Shops that weld machine frames and chassis keep asking us for the same thing. Their welders climb, kneel, and wait for the crane to turn the job over. I want a floor-mounted welding positioner with a vertical column that lifts the work, tilts it and turns it, all from a pendant. Plan on 30 a year.

It's rated for 1,588 kg with the centre 635 mm above the table. Jobs are seldom centred, so it needs 15 kN m to tilt and 8.36 kN m to turn. Frames run to 2.6 m across the corners and must swing clear. They're loaded flat, so the table face has to come down to 400 mm. With a frame on edge, its lowest seam must come up to at least 1.1 m. Tilt is 90 degrees each way, and turning is endless. Give me the full lift within a minute, 90 degrees of tilt within 40 seconds and at least half a table turn a minute. Fixtures bolt on with eighteen M16 on a 360 mm circle, and have a 300 mm hole in the middle. The welder's return is 500 A at 60% duty, and it mustn't run through the bearings. The work has to stay up if the power goes or something in the lift fails. Whatever comes down over the floor must leave 120 mm for a foot.

It bolts to a concrete floor, with a base of no more than 1.2 by 1.3 m. There's 4.3 m of headroom with a frame on edge, a 2 t crane to set the machine down, and a 400 V three-phase supply at 16 A. Expect spatter and grinding dust. We're a plate and welding shop: the laser's table ends at 2 m and the mill takes about 1 m. Anything longer gets only light cuts on the router's bed.

---

**What the load asks for**

The payload weighs 1,588 × 9.81 = 15.6 kN. A turning torque of 8.36 kN m allows its centre to lie 8.36 / 15.6 = 0.537 m off the table's axis. I check the main pieces at that offset.

**Getting a 2.6 m frame low, clear and upright**

1. **The table hangs below the tilt axis, on an L-shaped arm.** With the face 150 mm above the axis, an off-centre load would need 15.6 × √(0.785² + 0.537²) = 14.8 kN m, almost all of the rating. With the face 458 mm below, the load's centre is only 177 mm above the axis and the same load needs 8.8 kN m. The arm's weight below the axis offsets part of that.
2. **The reach is 1,651 mm from the hub's face to the table's axis.** That is 1,300 for the frame, about 150 for clamps, and 200 for the upright, hoses and cover.
3. **The beam is a box 442 wide and only 80 deep.** A beam 200 deep would raise the lowest table face from 362 to 482 mm. At the knee's toe an off-centre payload gives 15.6 × (1.353 + 0.537) = 29.4 kN m. On 293 cm³ that is 100 MPa in S355, or about 110 with the arm's own weight.
4. **The upright is 50 plate with two 30 mm cheeks.** Alone, the plate would bear 25.3 kN m / 184 cm³ = 138 MPa from a centred payload. Cheeks 107 deep bring the worst edge down to 70 MPa, or 105 with the load off centre and the arm's own weight. The cover's screws go into the cheeks' sides, 22 from the upright. In the front edge, 114 from the neutral axis, their holes would see an estimated 340 MPa, close to yield. At the sides they're 29 from it and see 340 × 29 / 114 = 86. A 10 mm knee brace closes the corner into a box against twist.

**Guiding the carriage on a column we can make**

5. **Two facing channels guide four track rollers.** Profile rails would need true seats 2.6 m long, and our mill takes 1 m. Rollers 100 mm across run on welded strips of 450 HB wear steel. Set 750 apart, they bear about 25 kN each, or 31 with the load off centre, against 72 kN of capacity.
6. **Bronze blocks take the side thrust.** The tilt torque gives 15 / 0.75 = 20 kN on one block at the top and one at the bottom. They screw in and out to set the play.

**Lifting, and staying up**

7. **One 63 mm cylinder stands inside the carriage tube.** A half-stroke cylinder with chains would need twice the force and put chains in the load path. Here the barrel rises with the carriage, to 3.72 m, which the headroom allows. At 95 bar it gives 3,117 mm² × 9.5 = 29.6 kN, for about 24 kN of weight plus friction. As a pinned strut 1,850 long, the 45 mm rod buckles at 117 kN.
8. **A relief at 105 bar caps the lift at 32.7 kN,** so a snagged or far too heavy job stalls.
9. **Three things hold the load:** a poppet valve that is closed at rest, a burst valve at the rod's foot, and a sprung pawl in a rack. The pawl catches within 90 mm, except while it's drawn for lowering. Its 24 × 24 blade leans, so the standing load bends it: 24 kN × 25 mm / 2,304 mm³ = 260 MPa, which hardened 42CrMo4 carries (yield at least 650).

**Tilting and turning**

10. **Both axes are bought worm slewing drives with orbital motors.** Each motor is rated at 380 N m and runs at about 52 rpm. An electric motor at 1,450 rpm would need another 28:1 gearbox, at the beam's tip in the case of the table.
    - Tilt: 380 × 104 × 0.40 = 15.8 kN m. Its race carries 15.6 × (1.805 + 0.537) + 4 for the arm = 40 of 70 kN m.
    - Table: 8,360 / (85 × 0.40) = 246 N m from the motor. Its race carries at most 13.6 of 20 kN m.
    - The worms lock themselves, and counterbalance valves back them up.
11. **One pump serves one axis at a time.** Tilting takes 0.5 rpm × 104 × 200 cm³ = 10.4 l/min. An inverter sets the speed of a 4 kW motor, which runs only while a button is held.

**Keeping lines out of the spatter and current out of the bearings**

12. **Hoses and leads** reach the carriage in a chain with a bay for each line. A rotary union in the tilt axis takes the table drive's lines into the arm, where they run behind the cover and inside the beam. None goes on to the turning table, so turning is endless.
13. **The return current** leaves each turning disc through a sprung bronze shoe and 120 mm² cable. Phenolic bushes and an insulated terminal keep it out of the tilt race, union, rollers and ram. The table's race isn't insulated. Its shoe and short cable bypass it.

**Making 30 a year**

- Thin plate is laser-cut and thick plate plasma-cut. The column's back plate is two lengths, 1,475 and 1,235, butt-welded to suit the laser.
- Tube, bars and wear strips are sawn from stock. No standard channel is 154 × 72 with 20 mm walls, so a mill must roll it or we weld it from flats.
- Hub, table seat, axles and bronze parts are turned.
- The upright, 843 long, is milled before welding. The table's seat and the carriage's drive seat are skimmed afterwards on the router's bed.
- Covers and control box are laser-cut and bent. Four flat tabs are welded to the arm cover's edges for its screws. The pawl is milled from 42CrMo4 and hardened.
- Bought: drives, motors, union, cylinder, power pack, valves, rollers, chain, control gear and pendant.

**Assembly and service**

1. Weld the strips into the loose channels, then weld column, carriage and arm. The beam's bottom skin closes the box.
2. Anchor the column in a bay with 4.8 m under the hook. Lower in the carriage, then the cylinder, whose top reaches 4.7 m as it clears the column, and bolt in the stop blocks.
3. Set the side play through holes in the channels and plug them.
4. Fit pawl, tilt drive, union, faceplate and shoe.
5. Bolt on the arm, then the table drive.
6. Mount power pack, valves and box. Lay the lines, fill, bleed, proof-load to 125% and fit the covers.

In service the cylinder lifts to 3.8 m and leaves by the column's open front while the carriage rests on the pawl. The tilt shoe comes out sideways with the arm in place. Oil and filter are changed with the rear guard off.

**Check against the brief**

- 1,588 kg at 635 mm: met by calculation, with the load centred or 537 mm off the table's axis. The arm sees about 110 of 355 MPa, the roller tracks 1,680 of 2,000.
- Tilt 15 kN m: to be tested. I calculate 15.8, on a drive rated at 15, but that rests on a worm efficiency of 40%.
- Turn 8.36 kN m: to be tested too. I calculate 9.2 at the 100 bar of the table's own relief, on a drive rated at 8.4, again at 40%.
- 2.6 m frame: met, 1,455 mm of clear radius against 1,300.
- Table face at 400: met, 362.
- Lowest seam at 1.1 m: met, 2,560 − 1,300 = 1,260.
- Tilt 90 degrees each way, endless turning: met.
- Speeds: met by calculation. Lift 1,740 / 35 = 50 s, 90 degrees in 30 s, 0.62 turns a minute.
- Pendant: met, eight hold-to-run buttons; three axes need six.
- Fixture pattern: met. Three of the eighteen threads hold the disc until a fixture's own bolts replace those screws. The zero pointer stands 25 mm proud, inside the fixture's 300 mm hole.
- 500 A at 60%: heating to be tested. Keeping it out of the bearings: met for the tilt race, missed for the table's, which still takes a small share beside its shoe, because the arm is part of the return. An insulated cable from the table's shoe to the chain, with slack for the tilt, must replace the tilt shoe and take the arm out of the circuit.
- Load stays up: missed if the cylinder itself fails, otherwise to be tested. The pawl is sized for standing load, not for a 90 mm drop. The catch needs a buffer that absorbs at least 24 kN × 90 mm = 2.2 kJ; pawl, rack, lugs and back plate have to be sized for its force, and so do the rollers, arm and races that stop with the load. While the carriage lowers, the pawl is drawn, so a safety gear on the carriage must grip the column in a fall.
- Foot room: to be worked out under the arm. Unloaded, over 130 mm is left; if the sag under full load takes more than 10, the lift's lower end must rise, by up to 400 − 362 = 38. Met at the column: the lower rollers come down to 80 above the base plate, 40 too low for a foot, so a toe plate 120 high across the column's front keeps feet out. The carriage's cheeks stay 130 above its top edge. Missed under a frame on edge, which can be lowered to the floor. A safety-rated limit on height and tilt must keep a 2.6 m frame 120 mm off the floor: its corner hangs lowest near 71 degrees of tilt, √(1,300² + 458²) = 1,378 below the tilt axis, which must stay above 1,378 + 120 = 1,498 there, plus the measured sag of column and arm, even for small frames.
- Base: met, 1,070 × 1,130.
- Concrete floor: not shown. An off-centre payload pulls about 15.6 × 2.333 / (2 × 0.823) = 22 kN on each rear anchor, which must be checked against the concrete.
- Headroom: met, 3.86 m at a frame's top corner.
- 2 t crane: about 1,600 kg estimated; to be weighed.
- 400 V, 16 A: met, the pump motor takes 7.8 A.
- Spatter and dust: to be tested. The arm's hoses and leads are covered or sleeved, but the roller tracks are open and need wipers.

**Weak spots still to be settled**

- The roller tracks see an estimated 1,680 MPa of contact pressure, and first yield is near 2,000. Their life in dust has to be worked out; if it's short, they need harder strips.
- Tilt has limit switches but no hard stop. The safety-rated limit must also end the tilt just past them.
- The carriage goes in over the column's top, where it reaches 4.39 m. Under 4.3 m of headroom it can't be lifted out of the standing column. That must be laid down first, and we must ask the buyer whether there's room.

The model that follows doesn't have the buffer, safety gear, safety-rated limit, insulated return cable or track wipers yet. They must be in before it's released.

design.py (build123d, millimetres) builds the pieces and their assembly, and ends with product, the parts list, where each made piece names the folder of its shop programs. Its other words: bodies: what moves as one, the first standing still; joins: how the copies of a body hold; joints: a tree, each at 0 in the pose drawn; after: joints that move first; stops: copies that meet at the end of a range; loops: pins that close a linkage; couples: gears, screws, belts and cables; followers: pushed along until they touch; springs: their two ends; cables: drawn only; order: each copy with the way it comes from, and how far; show: about six seconds of the product at work; stands: false if it is held, hung or bolted down; mounted: what a wall, door or bench holds; slack: loose by nature, but captive; yearly: how many are made in a year; spec: the ratings, loads, sizes and flows of such a product; drives: what moves each axis; tools: tool points with their payload; unit: two parts of one bought reducer or screw. Part 1 of 5:

FILE: design.py
"""Three-axis elevating L-arm welding positioner for 1,588 kg: hydraulic lift, tilt and table."""

import math
from functools import cache

from build123d import *


UP, DOWN, RIGHT, LEFT, BACK, FRONT = (0, 0, 1), (0, 0, -1), (1, 0, 0), (-1, 0, 0), (0, 1, 0), (0, -1, 0)
STANDING = (Align.CENTER, Align.CENTER, Align.MIN)
HANGING = (Align.CENTER, Align.CENTER, Align.MAX)
SIDES = (1, -1)

# Axes
REACH = 1651
HUB_FACE_Y = -390
TABLE_Y = HUB_FACE_Y - REACH
TILT_Z = 845
LIFT_DOWN, STROKE = 25, 1740  # at its lowest the beam's edge leaves 140 for a foot at any tilt (ISO 13854); travel
LIFT_UP = STROKE - LIFT_DOWN
TILT_RANGE = 90  # each way
PAYLOAD, LOAD_HEIGHT = 1588, 635
TILT_TORQUE, TABLE_TORQUE = 15000, 8360  # N m

# Threads and standard fasteners
G14, G34 = 13.157, 26.441  # G 1/4 and G 3/4 ports, ISO 228
PITCH = {4: 0.7, 5: 0.8, 6: 1, 8: 1.25, 10: 1.5, 12: 1.75, 16: 2, 20: 2.5, 24: 3, G14: 1.337, G34: 1.814}
TAP_DRILL = {4: 3.3, 5: 4.2, 6: 5, 8: 6.8, 10: 8.5, 12: 10.2, 16: 14, 20: 17.5, G14: 11.8}
CLEAR = {4: 4.5, 5: 5.5, 6: 6.6, 8: 9, 10: 11, 12: 13.5, 16: 17.5, 20: 22, 24: 25}
HEXAGON = {8: (13, 5.3), 10: (16, 6.4), 12: (18, 7.5), 16: (24, 10), 24: (36, 15)}  # flats, head
SOCKET = {4: (7, 3), 5: (8.5, 4), 6: (10, 5), 8: (13, 6), 12: (18, 10), 16: (24, 14), 20: (30, 17)}  # head, key
LOCK_WASHER, RING_TERMINAL = (5.3, 10, 0.6), (10, 1, 20)  # DIN 6798 A 5.3; width, thickness, reach
BUTTON = {4: (7.6, 2.2, 2.5), 5: (9.5, 2.75, 3), 6: (10.5, 3.3, 4), 8: (14, 4.4, 5)}  # head, height, key
WASHER = {12: (13, 24, 2.5), 16: (17, 30, 3), 24: (25, 44, 4)}
SPRING_WASHER = (12.2, 21.1, 2.5)  # DIN 127 B M12
CIRCLIP = {20: (19, 1.3, 1.2, 2.6, 4, 2), 45: (42.5, 1.85, 1.75, 4.7, 6.7, 2.5)}  # DIN 471: groove, its width, ring, back, lugs, their holes
NUT = {5: (8, 4.7), 8: (13, 6.8), 16: (24, 13)}  # flats, height; M16 is a DIN 929 weld nut
RIVET_NUT = {4: (6, 9, 1, 8.7, 4.5), 6: (9, 13, 1.5, 11.2, 6.5)}  # hole, head, its height, depth once set, thread
SCREW_PLUG = {G14: (12, 18, 3, 6, 7), G34: (16, 32, 4, 12, 9)}  # DIN 908: length, collar, its height, key, its depth
WELD_STUD = (6.5, 1, 12)  # ISO 13918 PT M5: flange, its height, length
P_CLIP = (10, 1.2, 11, 16)  # for a 6 mm cable: width, band, cable to screw, cable to end
TRIM_WALL, TRIM_LIP = 2.5, 5
POINT = 0.3  # height of a drill's point over its diameter
LEAD_IN = 1
PILOT_PLAY, DOWEL_GRIP, SHEET_PLAY = 0.25, 0.02, 0.2

# Base and column
BASE_W, BASE_L, BASE_T, BASE_CLIP, BASE_FRONT = 1070, 1130, 25, 275, -245
BASE_Y = BASE_FRONT + BASE_L / 2
ANCHOR_GRID = (1006, 516)
COLUMN_TOP, COLUMN_W = 2735, 364
CHANNEL_W, CHANNEL_H, CHANNEL_T = 154, 72, 20
CHANNEL_R = 12
CHANNEL_L = COLUMN_TOP - BASE_T
STRIP_W, STRIP_T, STRIP_L, STRIP_Z = 45, 6, 2600, 85  # the rollers' hard tracks, on each flange
TRACK_Y = CHANNEL_W / 2 - CHANNEL_T - STRIP_T
KEY_HOLE, KEY_HOLE_Z = (20, 1.5), 945  # the lift brings each slide block here, to be set and greased
KEY_PLUG = (10, 10, 5)  # DIN 906: length, key, its depth; shuts the key hole against fingers
STOP_BAR, STOP_L = 40, CHANNEL_W - 2 * CHANNEL_T - 0.8
STOP_X, STOP_Z = COLUMN_W / 2 - CHANNEL_T - STOP_BAR / 2, COLUMN_TOP - STOP_BAR / 2
STOP_THREAD = 24
BACK_W, BACK_T = 250, 12
BACK_Y = CHANNEL_W / 2 + BACK_T
BACK_SEAM_Z = 1500  # two lengths, for the laser's table
BUTT_BEVEL, BUTT_ANGLE = 8, 30  # depth, and degrees on each plate, of that seam's V; a run from the other side fuses its root
HOSE_NOTCH = (60, 45)
GUSSET_T, GUSSET_X, GUSSET_TOE, GUSSET_KNEE, GUSSET_TOP = 12, 150, (570, 36), (272, 418), 1060
GUSSET_WINDOW = (140, 970, 70, 100, 15)  # y, z, width, height, corner of the hoses' way
WORK_LEAD = (200, 680)  # y, z of the insulated terminal that also takes the welder's return lead
INSULATOR_H, INSULATOR_FLATS, INSULATOR_END, INSULATOR_INSERT = 50, 50, 38, 21
SIDE_GUSSET_W, SIDE_GUSSET_H, SIDE_GUSSET_NOSE, SIDE_GUSSET_Y = 102, 160, 14, 54
TOE_PLATE, TOE_Y = (200, 8, 120), -84  # width, thickness, height; its back clears the carriage tube, and its ends the channels' welds
RING_Z, RING_W, RING_H, RING_BAR, RING_LEAN = 2602, 92, 122, 18, 10  # weld-on lifting rings

# Lift cylinder
RAM_Y, ROD_D, ROD_BORE, BORE_D, BARREL_D = -10, 45, 16, 63, 76
BARREL_Z, BARREL_TOP = 160, 2000
GLAND_L, PISTON_L, CAP_L = 45, 35, 18
PISTON_GROOVE, WIPER_GROOVE, SEAL_SQUEEZE = (5, 10, 18), (4, 8, 6), 0.4  # depth, width, from the end
BREATHER, BREATHER_WAY, BREATHER_R = (6, 4), 3, 30  # the rod side breathes and drains through the gland and a filter in its face
PISTON_TOP = BARREL_TOP - CAP_L - LIFT_DOWN
RAM_FLANGE, RAM_BOLTS = (150, 78, 20), (124, 48)  # on top of the carriage, so that the cylinder lifts out
SOCKET_D, SOCKET_H, SOCKET_PLAY = 70, 30, 0.4
SOCKET_PORT = 20

# Carriage
TUBE_W, TUBE_D, TUBE_T, TUBE_R, TUBE_Y = 180, 120, 10, 20, -20
CARRIAGE_Z, CARRIAGE_TOP, TOP_T, FOOT_T = 175, 1738, 20, 10
TUBE_L = CARRIAGE_TOP - TOP_T - FOOT_T - CARRIAGE_Z
TUBE_BACK = TUBE_Y + TUBE_D / 2
TOP_BEVEL, FOOT_BEVEL = 8, 6  # 45 degrees, for the seams round the tube's ends
EYE_Y = -64
CHEEK_T, CHEEK_TOP, CHEEK_EDGE, CHEEK_SHOULDER, CHEEK_CHIN = 15, 1650, -70, 1200, 430
CHEEK_X = TUBE_W / 2 + CHEEK_T
CHEEK_WINDOW = (-125, TILT_Z, 66, 160, 20)  # y, z, width, height, corner
CHEEK_TAIL = (-35, 140)  # y, z; carries the lower roller
ROLLER_D, ROLLER_BORE, ROLLER_W, ROLLER_CROWN, ROLLER_RACE, ROLLER_RIB = 100, 45, 32, 500, 66, (72, 3)  # NUTR 45100
ROLLER_PLAY = TRACK_Y - ROLLER_D / 2
LUG_Y = (ROLLER_PLAY, -ROLLER_PLAY)  # the load presses the lower rollers on the rear flanges and the upper ones on the front
LUG_Z = (180, COLUMN_TOP - STOP_BAR - LIFT_UP - ROLLER_D / 2)
LUG_SPIGOT, LUG_FOOT, LUG_L, LUG_FIT, LUG_BORE, LUG_THREAD, LOCK_THREAD = (25, 14), (62, 10), 49, 0.02, 31, 26, 18
LUG_GROOVE = LUG_FOOT[1] + ROLLER_W
PAD_D, PAD_T, PAD_L, PAD_PLAY, PAD_THREAD, PAD_RELIEF, PAD_SOCKET = 44, 5, 27, 0.25, (30, 1.5), (27.7, 2.5), (12, 16)
PAD_OUT = COLUMN_W / 2 - CHANNEL_T - PAD_PLAY - CHEEK_X
RACK_T, RACK_ROOT, RACK_TIP, RACK_PITCH, RACK_TEETH, RACK_LAND, RACK_RAMP = 30, 12, 30, 75, 22, 14, 40
RACK_Z, RACK_SPUR, RACK_RELIEF = 155, 8, (3, 5)
WIRE_X, WIRE_Y, WIRE_TAB_Z, WIRE_TAB_T, SENSOR_Z = -62, 60, 200, 6, 2707  # the draw wire that reads the height
CLIP_Z = (2150, 2500)  # hold its lead on the column's back

# Fall arrest behind the column
PAWL_Y, PAWL_Z, PAWL_LEAN, PAWL_SWING = 110, 1712, 30, 16
PAWL_T, PAWL_BLADE, PAWL_RISE, PAWL_HUB, PAWL_HEEL, PAWL_FILLET = 24, 24, 68, 40, 32, 8
PAWL_TAIL, TAIL_UNDER, TAIL_TOP = 62, 14, 34  # from the pin
PAWL_PIN, PAWL_PIN_L, PAWL_PIN_PLAY, PAWL_GAP = 20, 62, 0.15, 26
SHIM = (20.1, 28, 0.5)  # DIN 988; its thickness is chosen to suit the welded lugs
PAWL_LUG_T, PAWL_LUG_L, PAWL_LUG_Z, PAWL_LUG_H = 12, 102, 1690, 110
SHELF_T, SOLENOID_SHELF_L, SPRING_SHELF_L = 10, 64, 47
PUSH_ARM, SPRING_ARM, SPRING_POCKET = 50, 42, (17, 4)
SPRING_Z = PAWL_LUG_Z + SHELF_T
PAWL_SPRING = dict(wire=1.2, outer=16, active_coils=6, free_length=40, fitted_length=PAWL_Z + TAIL_UNDER + SPRING_POCKET[1] - SPRING_Z)
SOLENOID_D, SOLENOID_L, SOLENOID_NOSE, SOLENOID_STROKE, PLUNGER_GAP = 48, 75, 20, 15, 2.5
SILL_Z = PAWL_Z - PAWL_HUB / 2
PAWL_WINDOW = (32, 110)
HOOD_W, HOOD_D, HOOD_FOOT, HOOD_Z, HOOD_H, HOOD_SCREWS = 130, 112, 28, 1634, 280, (164, 220)

# Slewing drives; heights from the mounting face, radii from the ball race
TILT_RACE, TILT_BOLTS, TABLE_RACE, TABLE_BOLTS = 209, 20, 164, 18
TILT_SEAT_BOLTS = 16  # in the tilt drive's inner ring; they pass on both sides of the carriage's cheeks and their fillets
TILT_RATIO, TABLE_RATIO = 104, 85
DRIVE_H, FOOT_H, FLOOR_H, INNER_H, HOUSING_H, RACE_H = 96, 6, 14, 69, 84, 46
R_FOOT, R_OUTER_BOLTS, R_LAND, R_GEAR, R_HOUSING = 1, 16, 30, 38, 56
RING_BORE_R, INNER_BOLT_R = {TILT_RACE: 162, TABLE_RACE: 132}, {TILT_RACE: 182.5, TABLE_RACE: 145}  # from the axis; the tilt drive's and the table's
BALLS, RACE_GAP, RING_THREAD = {TILT_RACE: (25, 46), TABLE_RACE: (14, 51)}, 2, 30  # diameter and number
WORM_D, WORM_JOURNAL, WORM_TUBE = 56, 40, 88
R_WORM = R_GEAR + WORM_D / 2 + 0.25
BEARING_D, BEARING_B, BEARING_AT = 75, 26, 85  # 33108
MOTOR_FACE, CAP_FACE, CAP_T, CAP_PITCH = 170, 122, 8, 1.5
CAP_THREAD = CAP_FACE - BEARING_AT - BEARING_B
SAE_PILOT, SAE_BOLTS, SAE_SHAFT, SAE_KEY = 82.55, 106.4, 25.4, 6.35  # SAE A two-bolt flange
MOTOR_D, MOTOR_L, MOTOR_FLANGE = 86, 150, 14
VALVE_AT, VALVE_SIZE, VALVE_SCREWS, VALVE_PORT_OUT = 80, (55, 50, 70), 40, 42
ENCODER_D, ENCODER_L, ENCODER_SCREWS = 44, 20, 58
SEAT_RECESS, SEAT_DOWEL = 3, 10

# Rotator
DISC_T, FACEPLATE_T, HUB_L = 6, 20, 78
FACEPLATE_Y = HUB_FACE_Y + HUB_L
TILT_OUT_Y = FACEPLATE_Y + FACEPLATE_T + DISC_T
TILT_SEAT_Y = TILT_OUT_Y + DRIVE_H
ROTATOR_D, ROTATOR_T, EAR_R, EAR_W = 470, 25, 270, 40
CLAMP_HOLE, CLAMP_R, CLAMP_ANGLES = 6.6, 223, (0, 45, 135, 180, 225, 315)  # hold the plate for milling, clear of the cheeks
GREASE_AT, GREASE_FITTING = (130, -75), 16  # the tilt drive's bore is shut in, so a line leads its grease point out
ROTATOR_Y = TILT_SEAT_Y - SEAT_RECESS + ROTATOR_T
TILT_DISC_D, TILT_DISC_BORE, LOBE_ANGLE, LOBE_SPAN, LOBE_RISE = 644, 360, -55, 12, 15
FACEPLATE_D, DISC_SCREW_R, DISC_SCREWS = 496, 196, 8
FACE_DOWEL, FACE_DOWELS, FACE_DOWEL_PLAY, FACE_SLOT = 12, (153, 297), 0.03, (14, 12.1)  # one hole, and a slot that points at it
TORQUE_HOLE, TORQUE_ANGLES = 20, (112.5, 292.5)  # tilting brings these over each of the drive's seat screws
HUB_D, HUB_SPIGOT, HUB_PILOT, HUB_KEYWAY = 320, (240, 5), (120, 14), (12, 53)
ARM_BOLTS, ARM_BOLT_R, ARM_HEAD, ARM_RELIEF, ARM_THREAD = 12, 90, (33, 21), 20, 56  # 170 kN each keeps the face shut to 75 kN m, twice the load
ARM_DOWEL, ARM_DOWEL_R, ARM_DOWEL_DEEP, ARM_DOWEL_ROOM = 16, 125, 20, (16.5, 12)  # the pilot enters before it does
SWITCH_R, SWITCH_GAP, SWITCH_L = TILT_DISC_D / 2 + LOBE_RISE / 2, 2, 50
LOBE_FLANK, OVERRUN = 7, 2  # degrees from the lobe's middle to where it trips a switch, and from each end of the range to that
SWITCH_ANGLES = [LOBE_ANGLE - s * (TILT_RANGE + OVERRUN + LOBE_FLANK) for s in SIDES]
SWITCH_LEG, SWITCH_SCREWS, SWITCH_THREAD, BRACKET_T = (82, 75), 20, 14, 5

# Rotary union in the tilt axis; lengths from the drive's seat
UNION_D, UNION_HOUSING, UNION_NECK, UNION_SHAFT, UNION_BORE, UNION_PLAY = 76, 92, 50, 42, 20, 2
UNION_WAY, HUB_BORE = UNION_D + UNION_PLAY, UNION_HOUSING + UNION_PLAY
UNION_FLANGE, UNION_SCREW_R, UNION_TAIL, UNION_FLAT, UNION_INLET = (140, 12), 58, 70, 26, 52
UNION_FROM, UNION_TO, UNION_COLLAR, UNION_KEY = 110, 250, (130, 10), (52, 11.8, 70)
UNION_OUTLET = 29.5  # each port has a flat land of 23 or more; ISO 1179 asks for 20

# Arm
ARM_W, ARM_Z, SKIN_T, CORE_H = 442, 202, 10, 60
ARM_TOP = ARM_Z + 2 * SKIN_T + CORE_H
UPRIGHT_T, UPRIGHT_TOP, UPRIGHT_R = 50, 1045, 120
SPOT_FACE, UPRIGHT_CLAMPS = (HUB_D + 2, 1), [(s * 168, y) for s in SIDES for y in (60, -500)]  # the hub's seat, and holes that hold the plate for milling
ROOT_Y, TIP_Y = HUB_FACE_Y + SPOT_FACE[1] - UPRIGHT_T, -2255
ROOT_BEVEL = 8  # 45 degrees, for the full-penetration seams on the upright
BEAM_L, TIP_R, RIM_T = ROOT_Y - TIP_Y, 26, 12
SET_BACK = RIM_T / 2  # the bottom skin covers half the rim, and the fillet that closes the beam fills the corner
RIB_T, RIB_X, RIB_L = 12, (-140, 0, 140), 1420
RIB_TAB, RIB_TABS, TAB_PLAY = (80, 5), (70, 250, 500, 900, 1340), 0.6  # plug-welded in the bottom skin, so far from the root
ROOT_WINDOW, TIP_WINDOW = (-70, -520, 116, 130, 10), (-75, -1693, 106, 115, 10)  # x, y, width, length, corner of the hoses' ways
CLEAN_OUT = (80, 90, 20)  # slag that falls into the tip's window drops out here
SEAT_D, SEAT_COLLAR, SEAT_BORE, SEAT_RISE, SEAT_GAP, SEAT_THREAD = 344, 356, 260, 3, 0.5, 26
SEAT_CLAMP, SEAT_CLAMPS = 8, 6  # these holes run on through, and hold it on the mill
SEAT_WAY, SEAT_WAY_ANGLE, SEAT_WAY_Z = 16, 100, 236  # for the home switch's plug
TABLE_SEAT_Z = ARM_TOP + SEAT_RISE
TABLE_OUT_Z = TABLE_SEAT_Z + DRIVE_H
TABLE_DISC_D, TABLE_DISC_BORE, TABLE_SCREWS = 580, 338, (90, 210, 330)
COVER_W, COVER_T, COVER_SCREW_Z, COVER_THREAD = 436, 3, (520, 790), 14
COVER_SCREW_Y, COVER_TAB = ROOT_Y - 22, (30, 10)  # close to the upright, where the cheeks bend little; the tab's width, and its end behind the screw
COVER_PATH = [(-441.5, 949), (-547.5, 825), (-547.5, 432), (-584, 372)]  # y, z of the sheet's middle
COVER_WINDOW = (86, 70, 48)  # width, length, its middle down the slope
ARM_CHEEK_T, KNEE_T = 30, 10
KNEE_TOE, KNEE_DROP, KNEE_PLAY = -688, 14, 1  # its underside: on the beam, and below the cover's end; between the cheeks
KNEE_WINDOW = (ROOT_WINDOW[0], 229, 130, 110, 50)  # x, up the slope, width, length, corner of the hoses' way
ARM_CHEEK_X = COVER_W / 2 - ARM_CHEEK_T / 2
PLUG_SCREW, PLUG_SPACER = (196, -2216), (17, 25, 12)  # closes the hole for a lifting eye, whose nut is welded under the skin
POINTER_ANGLE, POINTER_W, POINTER_T, POINTER_Z, POINTER_STEP, POINTER_TOP, TABLE_SWITCH_Z = 120, 40, 8, 225, 382, 412, 367
POINTER_R = math.sqrt((SEAT_BORE / 2) ** 2 - (POINTER_W / 2) ** 2)

# Weld return shoes; lengths from the disc's face
SHOE_D, SHOE_H, SHOE_STEM, SHOE_PLAY, SHOE_FLOAT, SHOE_THREAD = 50, 36, 20, 0.2, 4, 22
SLEEVE_D, SLEEVE_L, SPIGOT_D, SPIGOT_H = 50, 42, 33, 6
BUSH_D, BUSH_GRIP, BUSH_FLANGE, BUSH_TAIL = 25, 0.06, (46, 3), 2  # insulates shoe, spring and lug from the sleeve
SHOE_SPRING = dict(wire=5, outer=44, active_coils=4, free_length=60, fitted_length=46)
SPRING_SEAT = SHOE_H + SHOE_SPRING["fitted_length"]
SLEEVE_AT = SPRING_SEAT + BUSH_FLANGE[1]
SHOULDER_AT = SLEEVE_AT + SLEEVE_L + BUSH_TAIL + SHOE_FLOAT
TABLE_SHOE = (ARM_W / 2 + SLEEVE_D / 2, -2118)
TILT_SHOE = (292, 55)  # from the tilt axis
SHOE_BRACKET, SHOE_BRACKET_END, SHOE_EAR, SHOE_SCREWS = (52, 64, 8), 280, 262, (245, 40)  # unscrewed, the shoe comes out sideways
SHOE_GUSSET_L = 105
EARTH_BOLT = (-1789, 238)  # y, z on the beam's side
LUG_PALM, LUG_TUBE, LUG_REACH = (30, 4), 21, 58  # 120 mm2

# Cable chain on the left side
CHAIN_X, CHAIN_W, CHAIN_H, CHAIN_PITCH = -440, 120, 40, 65
CHAIN_LINKS, CHAIN_HANGING, CHAIN_BEND, CHAIN_SLACK = 22, 14, 30, 3  # links, those of the fixed strand, degrees a joint (radius 121)
CHAIN_DIVIDERS = (-27, -10, 7, 24, 41)  # each line has a bay of its own
CHAIN_BAR, CHAIN_SCREWS, CHAIN_END_L, POST_ROOT = (60, 20), (80, 30), 90, -130
CHAIN_BACK = CHANNEL_W / 2 + CHAIN_BAR[1] + CHAIN_H / 2
CHAIN_FRONT = CHAIN_BACK - CHAIN_PITCH / math.tan(math.radians(CHAIN_BEND / 2))
CHAIN_RISING = CHAIN_LINKS + 1 - CHAIN_HANGING - 180 // CHAIN_BEND
CHAIN_TOP = 1285  # the fixed end's mouth
CHAIN_FOOT = CHAIN_TOP - (CHAIN_HANGING - CHAIN_RISING) * CHAIN_PITCH

# Hose fittings: ISO 8434-1 8L, 24 degree cones
PORT_DEEP, PORTS_APART, ADAPTOR_HEX, ADAPTOR_L, CONE_D = 13, 32, 7, 17, 14
SWIVEL_NUT, SWIVEL_GRIP, FERRULE, HOSE_END_L, ELBOW, BURST_L = (17, 15), 8, (17, 26), 36, (22, 48), 75

# Power unit and valves behind the column
PACK_Y, PACK_Z, PACK_H, PACK_BOLTS, PACK_FOOT, PACK_PORT = 200, 400, 90, (170, 42), (200, 12), (112, -55, 66)
TANK, TANK_H, TANK_NECK, TANK_WALL, PUMP_H, PUMP_SCREWS = (210, 214, 30), 320, (118, 15), 2, 85, [(-26, -18), (-26, 18)]
THERMOSTAT_AT, THERMOSTAT_BOSS, THERMOSTAT_L, THERMOSTAT_PLUG = (62, -270), 10, 30, (20, 20)
DRAIN_AT, GLASS_AT, FILLER_AT, TANK_BOSS = (-40, -302), (0, -55), (84, 84), (34, 14)  # x, z in the tank's back; x, y in its top; diameter, height
PACK_BLOCK, SUCTION_L, PEEP_HOLE = 130, 195, 30
FILTER_AT, FILTER_D, FILTER_L, FILTER_THREAD = (-26, 39), 68, 75, (20, 1.5, 14)  # x, z on the block's back; diameter, pitch, length
PUMP_MOTOR_D, PUMP_MOTOR_L, PUMP_FLANGE, PUMP_FLANGE_SCREWS, TERMINAL_BOX = 196, 312, (170, 170, 12), (150, 150), (105, 150, 115)  # frame 100L
MANIFOLD, MANIFOLD_Z, STATION, MANIFOLD_SCREWS = (70, 190, 80), 945, 50, (54, 170)
CETOP_SCREWS = [(-21.5, -15.5), (19, -16.25), (19, 16.25), (-21.5, 15.5)]  # ISO 4401-03
CETOP_A, CETOP_B, CETOP_PT, CETOP_D, CETOP_THREAD = -8.8, 8.7, 10.4, 6.5, 10
GALLERY_X, GALLERY_DEEP, A_DEEP, B_DEEP, PORT_SLANT, PORT_THREAD, CROSS_D = 12.5, 63, 44, 12, 10, 14, 8
CETOP_BODY, CETOP_H, CETOP_TOP, SANDWICH_H = (66, 46), 42, 90, 40
RELIEF, LIFT_RELIEF, LIFT_RATED = 160, 105, 95  # bar: the pack's relief, the lift's own, and what the rated load takes with the arm tilted
VALVE_GLAND_D, VALVE_GLAND_OUT, VALVE_GLAND_H = 15, 26, 72
GUARD_X = GUSSET_X - GUSSET_T - SHEET_PLAY - RIVET_NUT[6][2]
GUARD_HALF = [(GUARD_X - COVER_T / 2, 228), (GUARD_X - COVER_T / 2, 278), (68, 366)]
GUARD_PATH = [(-x, y) for x, y in GUARD_HALF] + GUARD_HALF[::-1]
GUARD_Z, GUARD_H, GUARD_SCREW_Y, GUARD_SCREW_Z = 60, 975, 248, (450, 730)

# Control box and pendant
STRAP_L, STRAP_W, STRAP_T = 520, 30, 12
BOX_W, BOX_H, BOX_D, BOX_T, BOX_Z, BOX_BOLTS = 496, 552, 206, 2, 1350, (450, 510)
BOX_Y = BACK_Y + STRAP_T
CORNER_GAP = 0.5  # the corners are welded shut before painting
LID_D, LID_RISE, LID_SCREW_DEEP, LID_SCREWS, LID_CLAMP = 28, 8, 194, 450, (28, 12, 2)
LID_PLAY = RIVET_NUT[4][2] + SHEET_PLAY
GASKET_W, GASKET_T = 12, 9  # foam, squeezed by a third
PANEL, PANEL_T, RAIL_L, RAIL_Z, RAIL_SCREWS = (472, 528), 3, 400, (1490, 1250), 370
PANEL_Y = BOX_Y + BOX_T + NUT[8][1]
EARTH_SCREW = (-150, 1130)  # x, z on the panel
BOX_STUD, LID_STUD, COLUMN_STUD, STUD_NOTCH = (30, 1105), (70, 1130), (112, 960), (30, 100)  # x, z of the earth studs
RAIL_W, RAIL_H = 35, 7.5  # IEC 60715 top hat
RAIL_Y = PANEL_Y + PANEL_T + RAIL_H
MODULES = {  # x, rail, width, height, depth, terminals a side
    "Breaker": (-150, 0, 54, 84, 72, 3), "Contactor": (-80, 0, 45, 86, 88, 4), "Power supply": (-10, 0, 60, 124, 114, 4),
    "Safety relay": (50, 0, 22, 100, 112, 3), "Controller": (112, 0, 90, 100, 74, 12), "Output module": (176, 0, 34, 100, 74, 4),
    "Inverter": (-120, 1, 70, 169, 161, 8), "Terminal row": (59, 1, 208, 56, 46, 40)}
GLANDS_UNDER = {"pendant": (224, 185), "motor": (-96, 270), "lift": (110, 272), "tilt": (96, 240), "table": (-60, 240), "sensors": (-200, 200), "oil": (40, 268), "earth": (COLUMN_STUD[0], 150)}
GLANDS_OVER = {"pawl": (20, 250), "height": (WIRE_X, 250)}
GLAND_HOLE, GLAND_H, MAIN_HOLE, MAIN_SWITCH, INLET = 20.4, 27, 22.4, (245, 1350), (262, 1150)
VENT_HOLE, VENT_FRAME, VENT_WALL, VENT_BARB, LOUVRES = 92, (116, 5), 1.5, (16, 0.5, 5), (9, 9.5, 5)
FAN_AT, FAN_DEEP, FAN_HUB, OUTLET_AT, OUTLET_DEEP = (170, 1230), 42, (36, 25), (130, 1530), 16  # y, z in the left wall, and x, z in the lid
HOOK_T, HOOK_W, HOOK_DROP, HOOK_EYE, HOOK_RIM = 8, 28, 112, 50, 10
HOOK_AT, HOOK_BAR_X, HOOK_BAR_L, HOOK_BAR_SCREWS, HOOK_BAR_THREAD = (232, 1059), 242, 80, (212, 252), 12
PENDANT_AT, PENDANT_TURN, PENDANT_SIZE, PENDANT_SLEEVE = (286, 108, 380), 60, (56, 44, 366), 125
KEY_D, KEY_Z, KEY_PITCH, KEYS, START_Z, STOP_BUTTON_Z, LAMP_Z = 17, 112, 25, 8, 66, 32, 332
HOSE_D, SLEEVED_D, WELD_D, TRUNK_D, POWER_D, LEAD_D, CORE_D = 12, 16, 20, 9, 10, 5, 6
CORD_D, COIL_Y, COIL_BOTTOMS = 13, (-100, 212), (628, 600, 572, 541, 516)


def at(origin, z=UP, x=None):
    return Location(Plane(origin, x_dir=x, z_dir=z))


def polar(r, angle):
    return r * math.cos(math.radians(angle)), r * math.sin(math.radians(angle))


def grid(size):
    return [(a * size[0] / 2, b * size[1] / 2) for a in SIDES for b in SIDES]


def ring_angles(count, start=90):
    return [start + k * 360 / count for k in range(count)]


def beside(path, distance):
    """The path moved to its left, with mitred corners."""
    normals = [(Vector(b) - Vector(a)).normalized().rotate(Axis.Z, 90) for a, b in zip(path, path[1:])]
    pairs = zip(normals[:1] + normals, normals + normals[-1:])
    return [tuple(Vector(p) + (m + n) * (distance / (1 + m.dot(n))))[:2] for p, (m, n) in zip(path, pairs)]


def bent_section(path, t, r=None):
    """The section of a sheet whose middle follows the path, bent to the inside radius r."""
    r = r or t
    left, right = beside(path, t / 2), beside(path, -t / 2)
    with BuildSketch() as section:
        Polygon(*right, *left[::-1], align=None)
        for k in range(1, len(path) - 1):
            turn = (Vector(path[k]) - Vector(path[k - 1])).cross(Vector(path[k + 1]) - Vector(path[k])).Z
            for corner, radius in zip((left[k], right[k]), (r, r + t) if turn > 0 else (r + t, r)):
                fillet(section.vertices().sort_by_distance(corner)[0], radius)
    return section.sketch


def half_section(*points):
    with BuildSketch(Plane.XZ) as section:
        Polygon(*points, align=None)
    return section.sketch


@cache
def drilled(d, depth):
    """A drilled hole down from z = 0, with its point."""
    with BuildPart() as hole:
        revolve(half_section((0, 0), (0, -depth - POINT * d), (d / 2, -depth), (d / 2, 0)), Axis.Z)
    return hole.part


def core_depth(d, thread):
    return math.ceil(thread + 3 * PITCH[d])


@cache
def tapped(d, thread):
    """A blind tapped hole down from z = 0."""
    with BuildPart() as hole:
        add(drilled(TAP_DRILL[d], core_depth(d, thread)))
        Cylinder(d / 2, thread, align=HANGING)
    return hole.part


def pilot_drill(d):
    return round(d) - (0.5 if d > 13 else 0.2)


@cache
def reamed(d, depth):
    """A blind reamed hole down from z = 0; it runs 1.9 past the depth, and its pilot 2."""
    with BuildPart() as hole:
        add(drilled(pilot_drill(d), depth + 2))
        Cylinder(d / 2, depth + 1.9, align=HANGING)
    return hole.part


def hexagon(flats, z=0):
    with BuildSketch(Plane.XY.offset(z)) as section:
        RegularPolygon(flats / 2, 6, major_radius=False)
    return section.sketch


# ---------------------------------------------------------------- column

def make_base_plate():
    with BuildPart() as plate:
        with BuildSketch() as outline:
            Rectangle(BASE_W, BASE_L)
            chamfer(outline.vertices(), BASE_CLIP)
        extrude(amount=BASE_T)
        with Locations(*grid(ANCHOR_GRID)):
            Hole(CLEAR[24] / 2)
    return plate.part


def make_column_channel():
    with BuildPart() as channel:
        with BuildSketch() as section:
            Rectangle(CHANNEL_W, CHANNEL_H, align=(Align.CENTER, Align.MIN))
            fillet(section.vertices().group_by(Axis.Y)[0], CHANNEL_R)
            with Locations((0, CHANNEL_T)):
                Rectangle(CHANNEL_W - 2 * CHANNEL_T, CHANNEL_H, align=(Align.CENTER, Align.MIN), mode=Mode.SUBTRACT)
        extrude(amount=CHANNEL_L)
        with Locations(at((0, COLUMN_W / 2 - STOP_X, STOP_Z - BASE_T), RIGHT)):
            Hole(CLEAR[12] / 2)
        with Locations(at((0, 0, KEY_HOLE_Z - BASE_T), FRONT)):
            Hole(KEY_HOLE[0] / 2)
    return channel.part


def make_wear_strip():
    """Stitch-welded along both edges; its track lies on y = 0"""
    with BuildPart() as strip:
        Box(STRIP_W, STRIP_T, STRIP_L, align=(Align.CENTER, Align.MIN, Align.MIN))
    return strip.part


PACK_HOLES = [(x, PACK_Z + PACK_H / 2 + z - BASE_T) for x, z in grid(PACK_BOLTS)]
MANIFOLD_HOLES = [(x, MANIFOLD_Z + z - BASE_T) for x, z in grid(MANIFOLD_SCREWS)]


def butt_bevel(y):
    """The V for the back plates' seam, round its root at y; it opens to the column's back, z = 0."""
    half = BUTT_BEVEL * math.tan(math.radians(BUTT_ANGLE))
    with BuildPart() as groove:
        with BuildSketch(Plane.YZ):
            Polygon((y - half, 0), (y + half, 0), (y, BUTT_BEVEL), align=None)
        extrude(amount=BACK_W / 2, both=True)
    return groove.part


def make_lower_back_plate():
    with BuildPart() as plate:
        with BuildSketch():
            Rectangle(BACK_W, BACK_SEAM_Z - BASE_T, align=(Align.CENTER, Align.MIN))
            RectangleRounded(HOSE_NOTCH[0], 2 * HOSE_NOTCH[1], BACK_T, mode=Mode.SUBTRACT)
        extrude(amount=BACK_T)
        add(butt_bevel(BACK_SEAM_Z - BASE_T), mode=Mode.SUBTRACT)
        with Locations(*PACK_HOLES):
            Hole(10 / 2)
        with Locations(*MANIFOLD_HOLES):
            Hole(8 / 2)
    return plate.part


HOOD_HOLES = [(x, HOOD_Z + HOOD_H / 2 + z - BACK_SEAM_Z) for x, z in grid(HOOD_SCREWS)]
SENSOR_EARS = [(-40, -40), (40, -40)]  # from its nose
SENSOR_HOLES = [(WIRE_X + x, SENSOR_Z + z - BACK_SEAM_Z) for x, z in SENSOR_EARS]
CLIP_HOLES = [(WIRE_X + P_CLIP[2], z - BACK_SEAM_Z) for z in CLIP_Z]


def make_upper_back_plate():
    with BuildPart() as plate:
        with BuildSketch():
            Rectangle(BACK_W, COLUMN_TOP - BACK_SEAM_Z, align=(Align.CENTER, Align.MIN))
            with Locations((0, SILL_Z - BACK_SEAM_Z)):  # the pawl's heel stands on this window's sill
                RectangleRounded(*PAWL_WINDOW, 3, align=(Align.CENTER, Align.MIN), mode=Mode.SUBTRACT)
            with Locations((WIRE_X, SENSOR_Z - BACK_SEAM_Z)):
                Circle(12, mode=Mode.SUBTRACT)
        extrude(amount=BACK_T)
        add(butt_bevel(0), mode=Mode.SUBTRACT)
        with Locations(*HOOD_HOLES, *SENSOR_HOLES):
            Hole(6 / 2)
        with Locations(*CLIP_HOLES):
            Hole(4 / 2)
    return plate.part


def on_gusset(y, z):
    return y - CHANNEL_W / 2, z - BASE_T


GUARD_HOLES = [on_gusset(GUARD_SCREW_Y, z) for z in GUARD_SCREW_Z]


def make_right_gusset():
    corners = [(CHANNEL_W / 2, BASE_T), (GUSSET_TOE[0], BASE_T), GUSSET_TOE, GUSSET_KNEE, (GUSSET_KNEE[0], GUSSET_TOP), (CHANNEL_W / 2, GUSSET_TOP)]
    with BuildPart() as gusset:
        with BuildSketch() as outline:
            Polygon(*[on_gusset(*p) for p in corners], align=None)
            fillet(outline.vertices().sort_by_distance(on_gusset(*GUSSET_KNEE))[0], 40)
        extrude(amount=GUSSET_T)
        with Locations(*GUARD_HOLES):
            Hole(CLEAR[6] / 2)
    return gusset.part


def make_left_gusset():
    with BuildPart() as gusset:
        add(make_right_gusset())
        with BuildSketch():
            with Locations(on_gusset(*GUSSET_WINDOW[:2])):
                RectangleRounded(*GUSSET_WINDOW[2:])
        extrude(amount=GUSSET_T, mode=Mode.SUBTRACT)
        with Locations(on_gusset(*WORK_LEAD)):
            Hole(12 / 2)
    return gusset.part


def make_side_gusset():
    w, h, nose = SIDE_GUSSET_W, SIDE_GUSSET_H, SIDE_GUSSET_NOSE
    with BuildPart() as gusset:
        with BuildSketch():
            Polygon((0, 0), (w, 0), (w, nose), (nose, h), (0, h), align=None)
        extrude(amount=GUSSET_T)
    return gusset.part


def make_toe_plate():
    """Keeps feet out from under the lower rollers."""
    with BuildPart() as plate:
        Box(*TOE_PLATE, align=(Align.CENTER, Align.MAX, Align.MIN))
    return plate.part


def make_rod_socket():
    with BuildPart() as socket:
        Cylinder(SOCKET_D / 2, SOCKET_H, align=STANDING)
        Hole((ROD_D + SOCKET_PLAY) / 2)
        chamfer(socket.edges().group_by(Axis.Z)[-1], LEAD_IN)
        with Locations(at((0, SOCKET_D / 2, SOCKET_H / 2), BACK)):
            Hole(SOCKET_PORT / 2, SOCKET_D / 2)
    return socket.part


def make_stop_block():
    with BuildPart() as block:
        Box(STOP_BAR, STOP_L, STOP_BAR)
        with Locations(*[at((0, s * STOP_L / 2, 0), (0, s, 0)) for s in SIDES]):
            add(tapped(12, STOP_THREAD), mode=Mode.SUBTRACT)
    return block.part


STRAP_HOLES = [(x, -STRAP_W / 2, STRAP_T / 2) for x in HOOK_BAR_SCREWS]


def make_box_strap():
    with BuildPart() as strap:
        Box(STRAP_L, STRAP_W, STRAP_T, align=STANDING)
        with GridLocations(BOX_BOLTS[0], 0, 2, 1):
            Hole(CLEAR[8] / 2)
        with Locations(*[at(p, FRONT) for p in STRAP_HOLES]):  # for the hook's bar
            add(tapped(6, HOOK_BAR_THREAD), mode=Mode.SUBTRACT)
    return strap.part


def chain_bar(root_x):
    """A flat bar from root_x out to the chain; the origin is between the chain's screws."""
    with BuildPart() as bar:
        with Locations((-CHAIN_W / 2, 0)):
            Box(root_x - CHAIN_X + CHAIN_W / 2, *CHAIN_BAR, align=(Align.MIN, Align.CENTER, Align.MIN))
        with Locations(*grid(CHAIN_SCREWS)):
            Hole(CLEAR[6] / 2)
    return bar.part


def make_chain_post():
    return chain_bar(POST_ROOT)


def make_chain_arm():
    return chain_bar(-CHEEK_X)


# ---------------------------------------------------------------- fall arrest

def make_pawl():
    """A tooth lands on the blade's flat end, and the heel passes the load to the back plate."""
    slope, half, hub = math.tan(math.radians(PAWL_LEAN)), PAWL_BLADE / 2 / math.cos(math.radians(PAWL_LEAN)), PAWL_HUB / 2
    tip, throat, nape, crook = -PAWL_RISE * slope, (-PAWL_HEEL, (PAWL_HEEL - half) / slope), (half - TAIL_TOP * slope, TAIL_TOP), (hub, TAIL_UNDER)
    with BuildPart() as pawl:
        with BuildSketch() as outline:
            Polygon((-PAWL_HEEL, -hub), (hub, -hub), crook, (PAWL_TAIL, TAIL_UNDER), (PAWL_TAIL, TAIL_TOP), nape, (tip + half, PAWL_RISE), (tip - half, PAWL_RISE), throat, align=None)
            fillet(outline.vertices().sort_by_distance((hub, -hub))[0], hub)
            fillet([outline.vertices().sort_by_distance(p)[0] for p in (throat, nape, crook)], PAWL_FILLET)
        extrude(amount=PAWL_T)
        Hole(PAWL_PIN / 2)
        with Locations(at((SPRING_ARM, TAIL_UNDER, PAWL_T / 2), FRONT)):
            Hole(SPRING_POCKET[0] / 2, SPRING_POCKET[1])
    return pawl.part


def make_pawl_lug():
    with BuildPart() as lug:
        with Locations((BACK_Y - PAWL_Y, PAWL_LUG_Z - PAWL_Z)):
            Box(PAWL_LUG_L, PAWL_LUG_H, PAWL_LUG_T, align=Align.MIN)
        Hole(PAWL_PIN / 2)
    return lug.part


GROOVE_AT = PAWL_GAP / 2 + PAWL_LUG_T + SHIM[2]


def make_pawl_pin():
    groove, wide = CIRCLIP[PAWL_PIN][:2]
    with BuildPart() as pin:
        Cylinder((PAWL_PIN - PAWL_PIN_PLAY) / 2, PAWL_PIN_L)
        chamfer(pin.edges().filter_by(GeomType.CIRCLE), LEAD_IN)
        with BuildSketch(*[Plane.XY.offset(s * (GROOVE_AT + wide / 2)) for s in SIDES]):
            Circle(PAWL_PIN)
            Circle(groove / 2, mode=Mode.SUBTRACT)
        extrude(amount=wide / 2, both=True, mode=Mode.SUBTRACT)
    return pin.part


def shelf(width, length, arm, thread):
    """A plate across the pawl's lugs, with a tapped hole at the origin, so far behind the pin."""
    with BuildPart() as plate:
        with Locations((0, BACK_Y + PAWL_LUG_L - PAWL_Y - arm)):
            Box(width, length, SHELF_T, align=(Align.CENTER, Align.MAX, Align.MIN))
        Hole(thread / 2)
    return plate.part


def make_solenoid_shelf():
    return shelf(PAWL_GAP + PAWL_LUG_T, SOLENOID_SHELF_L, PUSH_ARM, SOLENOID_NOSE)


def make_spring_shelf():
    return shelf(PAWL_GAP, SPRING_SHELF_L, SPRING_ARM, 6)  # also sets the lugs' gap for welding


def coil(spring):
    with BuildPart() as tube:
        Cylinder(spring["outer"] / 2, spring["fitted_length"], align=STANDING)
        Hole(spring["outer"] / 2 - spring["wire"])
    return tube.part


def make_pawl_spring():
    return coil(PAWL_SPRING)


def make_pawl_hood():
    side, foot = HOOD_W / 2, BOX_T / 2
    path = [(-side - HOOD_FOOT, foot), (-side, foot), (-side, HOOD_D), (side, HOOD_D), (side, foot), (side + HOOD_FOOT, foot)]
    with BuildPart() as hood:
        extrude(bent_section(path, BOX_T), HOOD_H, dir=UP)
        with Locations(*[at((x, BOX_T, HOOD_H / 2 + z), BACK) for x, z in grid(HOOD_SCREWS)]):
            Hole(CLEAR[6] / 2, BOX_T)
    return hood.part


# ---------------------------------------------------------------- carriage

def make_carriage_tube():
    with BuildPart() as tube:
        with BuildSketch():
            RectangleRounded(TUBE_W, TUBE_D, TUBE_R)
            RectangleRounded(TUBE_W - 2 * TUBE_T, TUBE_D - 2 * TUBE_T, TUBE_R - TUBE_T, mode=Mode.SUBTRACT)
        extrude(amount=TUBE_L)
    return tube.part


def carriage_end(t, play, inner, bevel):
    """Closes the tube round the barrel, which lies on the origin; the face on the tube, the upper (-1) or the lower one (0), is bevelled for its weld."""
    with BuildPart() as plate:
        with BuildSketch():
            with Locations((0, TUBE_Y - RAM_Y)):
                RectangleRounded(TUBE_W, TUBE_D, TUBE_R)
            Circle(BARREL_D / 2 + play, mode=Mode.SUBTRACT)
        extrude(amount=t)
        chamfer(plate.faces().sort_by(Axis.Z)[inner].outer_wire().edges(), bevel)
    return plate.part


def make_carriage_foot():
    return carriage_end(FOOT_T, 1, -1, FOOT_BEVEL)  # steadies the gland, which doubles the rod's buckling load


def make_carriage_top():
    with BuildPart() as plate:
        add(carriage_end(TOP_T, 1.5, 0, TOP_BEVEL))
        with Locations(*grid(RAM_BOLTS)):
            Hole(12 / 2)
        with Locations((0, EYE_Y - RAM_Y)):
            Hole(10 / 2)
    return plate.part


JUNCTION_AT, JUNCTION_SIZE, JUNCTION_SCREWS = (-128, 680), (60, 110, 28), 94  # the sensors' junction box
JUNCTION_HOLES = [(JUNCTION_AT[0], JUNCTION_AT[1] + s * JUNCTION_SCREWS / 2 - CARRIAGE_Z) for s in SIDES]


def make_carriage_cheek():
    corners = [(TUBE_BACK, CHEEK_TAIL[1]), (TUBE_BACK, CHEEK_TOP), (CHEEK_EDGE, CHEEK_TOP), (CHEEK_EDGE, CHEEK_SHOULDER), (ROTATOR_Y + 25, CHEEK_SHOULDER),
               (ROTATOR_Y, CHEEK_SHOULDER - 80), (ROTATOR_Y, CHEEK_CHIN), (CHEEK_EDGE, CHEEK_CHIN - 150), (CHEEK_EDGE, CARRIAGE_Z), CHEEK_TAIL]
    with BuildPart() as cheek:
        with BuildSketch() as outline:
            Polygon(*[(y, z - CARRIAGE_Z) for y, z in corners], align=None)
            fillet(outline.vertices().sort_by_distance((CHEEK_EDGE, CHEEK_SHOULDER - CARRIAGE_Z))[0], 15)
            with Locations((CHEEK_WINDOW[0], CHEEK_WINDOW[1] - CARRIAGE_Z)):
                RectangleRounded(*CHEEK_WINDOW[2:], mode=Mode.SUBTRACT)
        extrude(amount=CHEEK_T)
        with Locations(*JUNCTION_HOLES):
            Hole(5 / 2)
        with Locations(*[(y, z - CARRIAGE_Z) for y, z in zip(LUG_Y, LUG_Z)]):
            Hole(LUG_SPIGOT[0] / 2)
    return cheek.part


def make_guide_lug():
    """A roller's axle, welded to the cheek at z = 0; its end takes a slide block and that block's lock screw"""
    spigot, foot, journal, (groove, wide, *_) = (LUG_SPIGOT[0] - SHEET_PLAY) / 2, LUG_FOOT[0] / 2, (ROLLER_BORE - LUG_FIT) / 2, CIRCLIP[ROLLER_BORE]
    section = half_section((0, -LUG_SPIGOT[1]), (spigot, -LUG_SPIGOT[1]), (spigot, 0), (foot, 0), (foot, LUG_FOOT[1]), (journal, LUG_FOOT[1]), (journal, LUG_GROOVE),
                           (groove / 2, LUG_GROOVE), (groove / 2, LUG_GROOVE + wide), (journal, LUG_GROOVE + wide), (journal, LUG_L), (0, LUG_L))
    with BuildPart() as lug:
        revolve(section, Axis.Z)
        rims = lug.edges().filter_by(GeomType.CIRCLE).group_by(Axis.Z)
        chamfer(rims[0] + rims[-1], LEAD_IN)
        with Locations((0, 0, LUG_L)):
            Hole((PAD_THREAD[0] - PAD_THREAD[1]) / 2, LUG_BORE)
            Hole(PAD_THREAD[0] / 2, LUG_THREAD)
        with Locations((0, 0, LUG_L - LUG_BORE)):
            add(tapped(6, LOCK_THREAD), mode=Mode.SUBTRACT)
    return lug.part


def make_slide_block():
    """Takes the side thrust on the channel's web at z = 0. It screws in and out to set the play, and a screw through it locks the thread"""
    stem, neck, under = PAD_THREAD[0] / 2, PAD_RELIEF[0] / 2, -PAD_T - PAD_RELIEF[1]
    with BuildPart() as block:
        revolve(half_section((0, 0), (PAD_D / 2, 0), (PAD_D / 2, -PAD_T), (neck, -PAD_T), (neck, under), (stem, under), (stem, -PAD_L), (0, -PAD_L)), Axis.Z)
        rims = block.edges().filter_by(GeomType.CIRCLE).group_by(Axis.Z)
        chamfer(rims[0] + rims[-1], LEAD_IN)
        extrude(hexagon(PAD_SOCKET[0]), -PAD_SOCKET[1], mode=Mode.SUBTRACT)
        Hole(CLEAR[6] / 2)
    return block.part


def make_rack():
    """Each tooth lands on the pawl with its flat underside and rides over it on its ramp"""
    tooth = [(RACK_ROOT, 0), (RACK_TIP, 0), (RACK_TIP, RACK_LAND), (RACK_ROOT, RACK_LAND + RACK_RAMP)]
    length, seat = (RACK_TEETH - 1) * RACK_PITCH + RACK_LAND + RACK_RAMP, CARRIAGE_TOP - RACK_Z
    with BuildPart() as rack:
        with BuildSketch():
            Rectangle(RACK_ROOT, length, align=Align.MIN)
            with Locations(*[(0, k * RACK_PITCH) for k in range(RACK_TEETH)]):
                Polygon(*tooth, align=None)
            with Locations((0, seat)):  # this spur stands on the carriage's top and backs the last tooth
                Rectangle(RACK_SPUR, length - seat, align=(Align.MAX, Align.MIN))
                Rectangle(*RACK_RELIEF, align=(Align.MIN, Align.MAX), mode=Mode.SUBTRACT)
        extrude(amount=RACK_T)
    return rack.part


def make_wire_tab():
    """Takes the draw wire's end, at the origin"""
    with BuildPart() as tab:
        with BuildSketch() as outline:
            with Locations((-10, TUBE_BACK - WIRE_Y)):
                Rectangle(45, 30, align=Align.MIN)
            fillet(outline.vertices().group_by(Axis.Y)[-1], 5)
            Circle(3, mode=Mode.SUBTRACT)
        extrude(amount=WIRE_TAB_T)
    return tab.part


TILT_INNER = [polar(INNER_BOLT_R[TILT_RACE], a) for a in ring_angles(TILT_SEAT_BOLTS)]
TILT_OUTER = [polar(TILT_RACE + R_OUTER_BOLTS, a) for a in ring_angles(TILT_BOLTS)]
TILT_DOWEL = polar(INNER_BOLT_R[TILT_RACE], 270 + 180 / TILT_SEAT_BOLTS)
SWITCH_EARS = [Rot(0, 0, a) * Pos(EAR_R, 0) for a in SWITCH_ANGLES]
SWITCH_HOLES = [ear * at((0, s * SWITCH_SCREWS / 2, ROTATOR_T / 2), RIGHT) for ear in SWITCH_EARS for s in SIDES]
SHOE_HOLES = [(SHOE_SCREWS[0], TILT_SHOE[1] + s * SHOE_SCREWS[1] / 2) for s in SIDES]
UNION_HOLES = [polar(UNION_SCREW_R, a) for a in ring_angles(4, 45)]

def make_rotator_plate():
    """The tilt drive's seat, with an ear for the shoe's bracket and one for each limit switch"""
    with BuildPart() as plate:
        with BuildSketch() as outline:
            Circle(ROTATOR_D / 2)
            with Locations((SHOE_EAR, TILT_SHOE[1])):
                Rectangle(SHOE_EAR, SHOE_BRACKET[1], align=(Align.MAX, Align.CENTER))
            with Locations(*SWITCH_EARS):
                Rectangle(EAR_R, EAR_W, align=(Align.MAX, Align.CENTER))
            fillet([v for v in outline.vertices() if abs(math.hypot(v.X, v.Y) - ROTATOR_D / 2) < 0.01 and abs(v.Y) > 1], 5)
            Circle(UNION_WAY / 2, mode=Mode.SUBTRACT)
        extrude(amount=ROTATOR_T)
        with Locations((0, 0, ROTATOR_T)):
            Hole(TILT_RACE + R_FOOT + PILOT_PLAY / 2, SEAT_RECESS)
        with Locations(*TILT_INNER):
            Hole(16 / 2)
        with Locations(GREASE_AT):
            Hole(10 / 2)
        with Locations(*UNION_HOLES, *SHOE_HOLES):
            Hole(8 / 2)
        with Locations(*[polar(CLAMP_R, a) for a in CLAMP_ANGLES]):
            Hole(CLAMP_HOLE / 2)
        with Locations((*TILT_DOWEL, ROTATOR_T - SEAT_RECESS)):
            add(reamed(SEAT_DOWEL - DOWEL_GRIP, SEAT_DOWEL_DEEP), mode=Mode.SUBTRACT)
        with Locations(*SWITCH_HOLES):
            add(tapped(6, SWITCH_THREAD), mode=Mode.SUBTRACT)
    return plate.part


SWITCH_OUT = SWITCH_R - EAR_R


def make_switch_bracket():
    """x out from the ear, y toward the disc; slots set the switch's gap"""
    path = [(BRACKET_T / 2, 0), (BRACKET_T / 2, SWITCH_LEG[0]), (SWITCH_LEG[1], SWITCH_LEG[0])]
    with BuildPart() as bracket:
        extrude(bent_section(path, BRACKET_T), EAR_W / 2, both=True)
        with BuildSketch(Plane.YZ):
            with Locations(*[(ROTATOR_T / 2, s * SWITCH_SCREWS / 2) for s in SIDES]):
                SlotCenterToCenter(6, CLEAR[6])
        extrude(amount=BRACKET_T, mode=Mode.SUBTRACT)
        with Locations(at((SWITCH_OUT, SWITCH_LEG[0], 0), BACK)):
            Hole(12.5 / 2)
    return bracket.part


# ---------------------------------------------------------------- rotator

DISC_HOLES = [polar(DISC_SCREW_R, a) for a in ring_angles(DISC_SCREWS)]
FACE_DOWEL_HOLES = [polar(TILT_RACE + R_OUTER_BOLTS, a) for a in FACE_DOWELS]
FACE_SLOT_AT = at(FACE_DOWEL_HOLES[1], UP, Vector(FACE_DOWEL_HOLES[0]) - Vector(FACE_DOWEL_HOLES[1]))
TORQUE_HOLES = [polar(INNER_BOLT_R[TILT_RACE], a) for a in TORQUE_ANGLES]


def make_tilt_disc():
    rim = TILT_DISC_D / 2
    lobe = [polar(rim - 5, LOBE_ANGLE - 0.75 * LOBE_SPAN), polar(rim + LOBE_RISE, LOBE_ANGLE - LOBE_SPAN / 2),
            polar(rim + LOBE_RISE, LOBE_ANGLE + LOBE_SPAN / 2), polar(rim - 5, LOBE_ANGLE + 0.75 * LOBE_SPAN)]
    with BuildPart() as disc:
        with BuildSketch():
            with BuildSketch() as cam:  # trips a limit switch at each end of the range
                Polygon(*lobe, align=None)
                fillet([cam.vertices().sort_by_distance(p)[0] for p in lobe[1:3]], 15)
            Circle(rim)
            Circle(TILT_DISC_BORE / 2, mode=Mode.SUBTRACT)
            with Locations(*TORQUE_HOLES):
                Circle(TORQUE_HOLE / 2 + 2, mode=Mode.SUBTRACT)
        extrude(amount=DISC_T)
        with Locations(*TILT_OUTER):
            Hole(CLEAR[16] / 2)
        with Locations(*FACE_DOWEL_HOLES):
            Hole(CLEAR[FACE_DOWEL] / 2)
        with Locations(*DISC_HOLES):
            Hole(5 / 2)
    return disc.part


def make_faceplate():
    with BuildPart() as plate:
        Cylinder(FACEPLATE_D / 2, FACEPLATE_T, align=STANDING)
        Hole(HUB_SPIGOT[0] / 2)
        chamfer(plate.edges().filter_by(GeomType.CIRCLE).group_by(Axis.Z)[-1], LEAD_IN)
        with Locations(*TILT_OUTER):
            Hole(CLEAR[16] / 2)
        with Locations(FACE_DOWEL_HOLES[0]):
            Hole((FACE_DOWEL + FACE_DOWEL_PLAY) / 2)
        with BuildSketch(FACE_SLOT_AT):
            SlotOverall(*FACE_SLOT)
        extrude(amount=FACEPLATE_T, mode=Mode.SUBTRACT)
        with Locations(*TORQUE_HOLES):
            Hole(TORQUE_HOLE / 2)
        with Locations(*DISC_HOLES):
            Hole(CLEAR[5] / 2)
    return plate.part


ARM_HOLES = [polar(ARM_BOLT_R, a) for a in ring_angles(ARM_BOLTS, 180 / ARM_BOLTS)]
ARM_DOWEL_HOLE = (0, -ARM_DOWEL_R)


def make_hub():
    """Stands between faceplate and upright; the rotary union floats in its bore, and is turned by the keyway"""
    spigot, pilot, top = (HUB_SPIGOT[0] - PILOT_PLAY) / 2, (HUB_PILOT[0] - PILOT_PLAY) / 2, HUB_L + HUB_PILOT[1]
    section = half_section((HUB_BORE / 2, -HUB_SPIGOT[1]), (spigot, -HUB_SPIGOT[1]), (spigot, 0), (HUB_D / 2, 0), (HUB_D / 2, HUB_L), (pilot, HUB_L), (pilot, top), (HUB_BORE / 2, top))
    with BuildPart() as hub:
        revolve(section, Axis.Z)
        rims = hub.edges().filter_by(GeomType.CIRCLE).group_by(Axis.Z)
        chamfer(rims[0] + rims[-1], LEAD_IN)
        with BuildSketch():
            Rectangle(HUB_KEYWAY[1], HUB_KEYWAY[0], align=(Align.MIN, Align.CENTER))
        extrude(amount=top, both=True, mode=Mode.SUBTRACT)
        with Locations((0, 0, HUB_L)):
            with Locations(*ARM_HOLES):
                add(tapped(20, ARM_THREAD), mode=Mode.SUBTRACT)
                add(drilled(CLEAR[20], ARM_RELIEF), mode=Mode.SUBTRACT)  # gives the bolts length to stretch
            with Locations(ARM_DOWEL_HOLE):
                add(reamed(ARM_DOWEL - DOWEL_GRIP, ARM_DOWEL_DEEP), mode=Mode.SUBTRACT)
    return hub.part


# ---------------------------------------------------------------- arm

def make_upright():
    with BuildPart() as plate:
        with BuildSketch() as outline:
            with Locations((0, ARM_Z - TILT_Z)):
                Rectangle(ARM_W, UPRIGHT_TOP - ARM_Z, align=(Align.CENTER, Align.MIN))
            fillet(outline.vertices().group_by(Axis.Y)[-1], UPRIGHT_R)
            Circle(HUB_PILOT[0] / 2, mode=Mode.SUBTRACT)
        extrude(amount=UPRIGHT_T)
        Cylinder(SPOT_FACE[0] / 2, SPOT_FACE[1], align=STANDING, mode=Mode.SUBTRACT)
        chamfer(plate.faces().filter_by(Plane.XY).sort_by(Axis.Z)[1].inner_wires()[0].edges(), LEAD_IN)
        with Locations(*[(*p, UPRIGHT_T) for p in ARM_HOLES]):
            CounterBoreHole(CLEAR[20] / 2, ARM_HEAD[0] / 2, ARM_HEAD[1])
        with Locations(at((*ARM_DOWEL_HOLE, SPOT_FACE[1]), DOWN)):
            add(drilled(*ARM_DOWEL_ROOM), mode=Mode.SUBTRACT)
        with Locations(*UPRIGHT_CLAMPS):
            Hole(CLAMP_HOLE / 2)
    return plate.part


SKIN_ROOT, PLUG_HOLE = ROOT_Y - TABLE_Y, (PLUG_SCREW[0], PLUG_SCREW[1] - TABLE_Y)


def beam_skin(outer, set_back=0):
    """The origin is on the table axis; the root is bevelled on the outer face, the upper (-1) or the lower one (0)."""
    with BuildPart() as skin:
        with BuildSketch() as outline:
            with Locations((0, SKIN_ROOT)):
                Rectangle(ARM_W - 2 * set_back, BEAM_L - set_back, align=(Align.CENTER, Align.MAX))
            fillet(outline.vertices().group_by(Axis.Y)[0], TIP_R - set_back)
            Circle(SEAT_D / 2 + SEAT_GAP, mode=Mode.SUBTRACT)
        extrude(amount=SKIN_T)
        chamfer(skin.faces().sort_by(Axis.Y)[-1].edges().sort_by(Axis.Z)[outer], ROOT_BEVEL)
    return skin.part


def make_bottom_skin():
    with BuildPart() as skin:
        add(beam_skin(0, SET_BACK))
        with BuildSketch():
            with Locations(*[(x, SKIN_ROOT - tab) for x in RIB_X for tab in RIB_TABS]):
                Rectangle(RIB_T + TAB_PLAY, RIB_TAB[0] + TAB_PLAY)
            with Locations((TIP_WINDOW[0], TIP_WINDOW[1] - TABLE_Y)):
                RectangleRounded(*CLEAN_OUT)
        extrude(amount=SKIN_T, mode=Mode.SUBTRACT)
    return skin.part


def make_top_skin():
    with BuildPart() as skin:
        add(beam_skin(-1))
        with BuildSketch():
            for x, y, *size in (ROOT_WINDOW, TIP_WINDOW):
                with Locations((x, y - TABLE_Y)):
                    RectangleRounded(*size)
        extrude(amount=SKIN_T, mode=Mode.SUBTRACT)
        with Locations(PLUG_HOLE):
            Hole(CLEAR[16] / 2)
    return skin.part
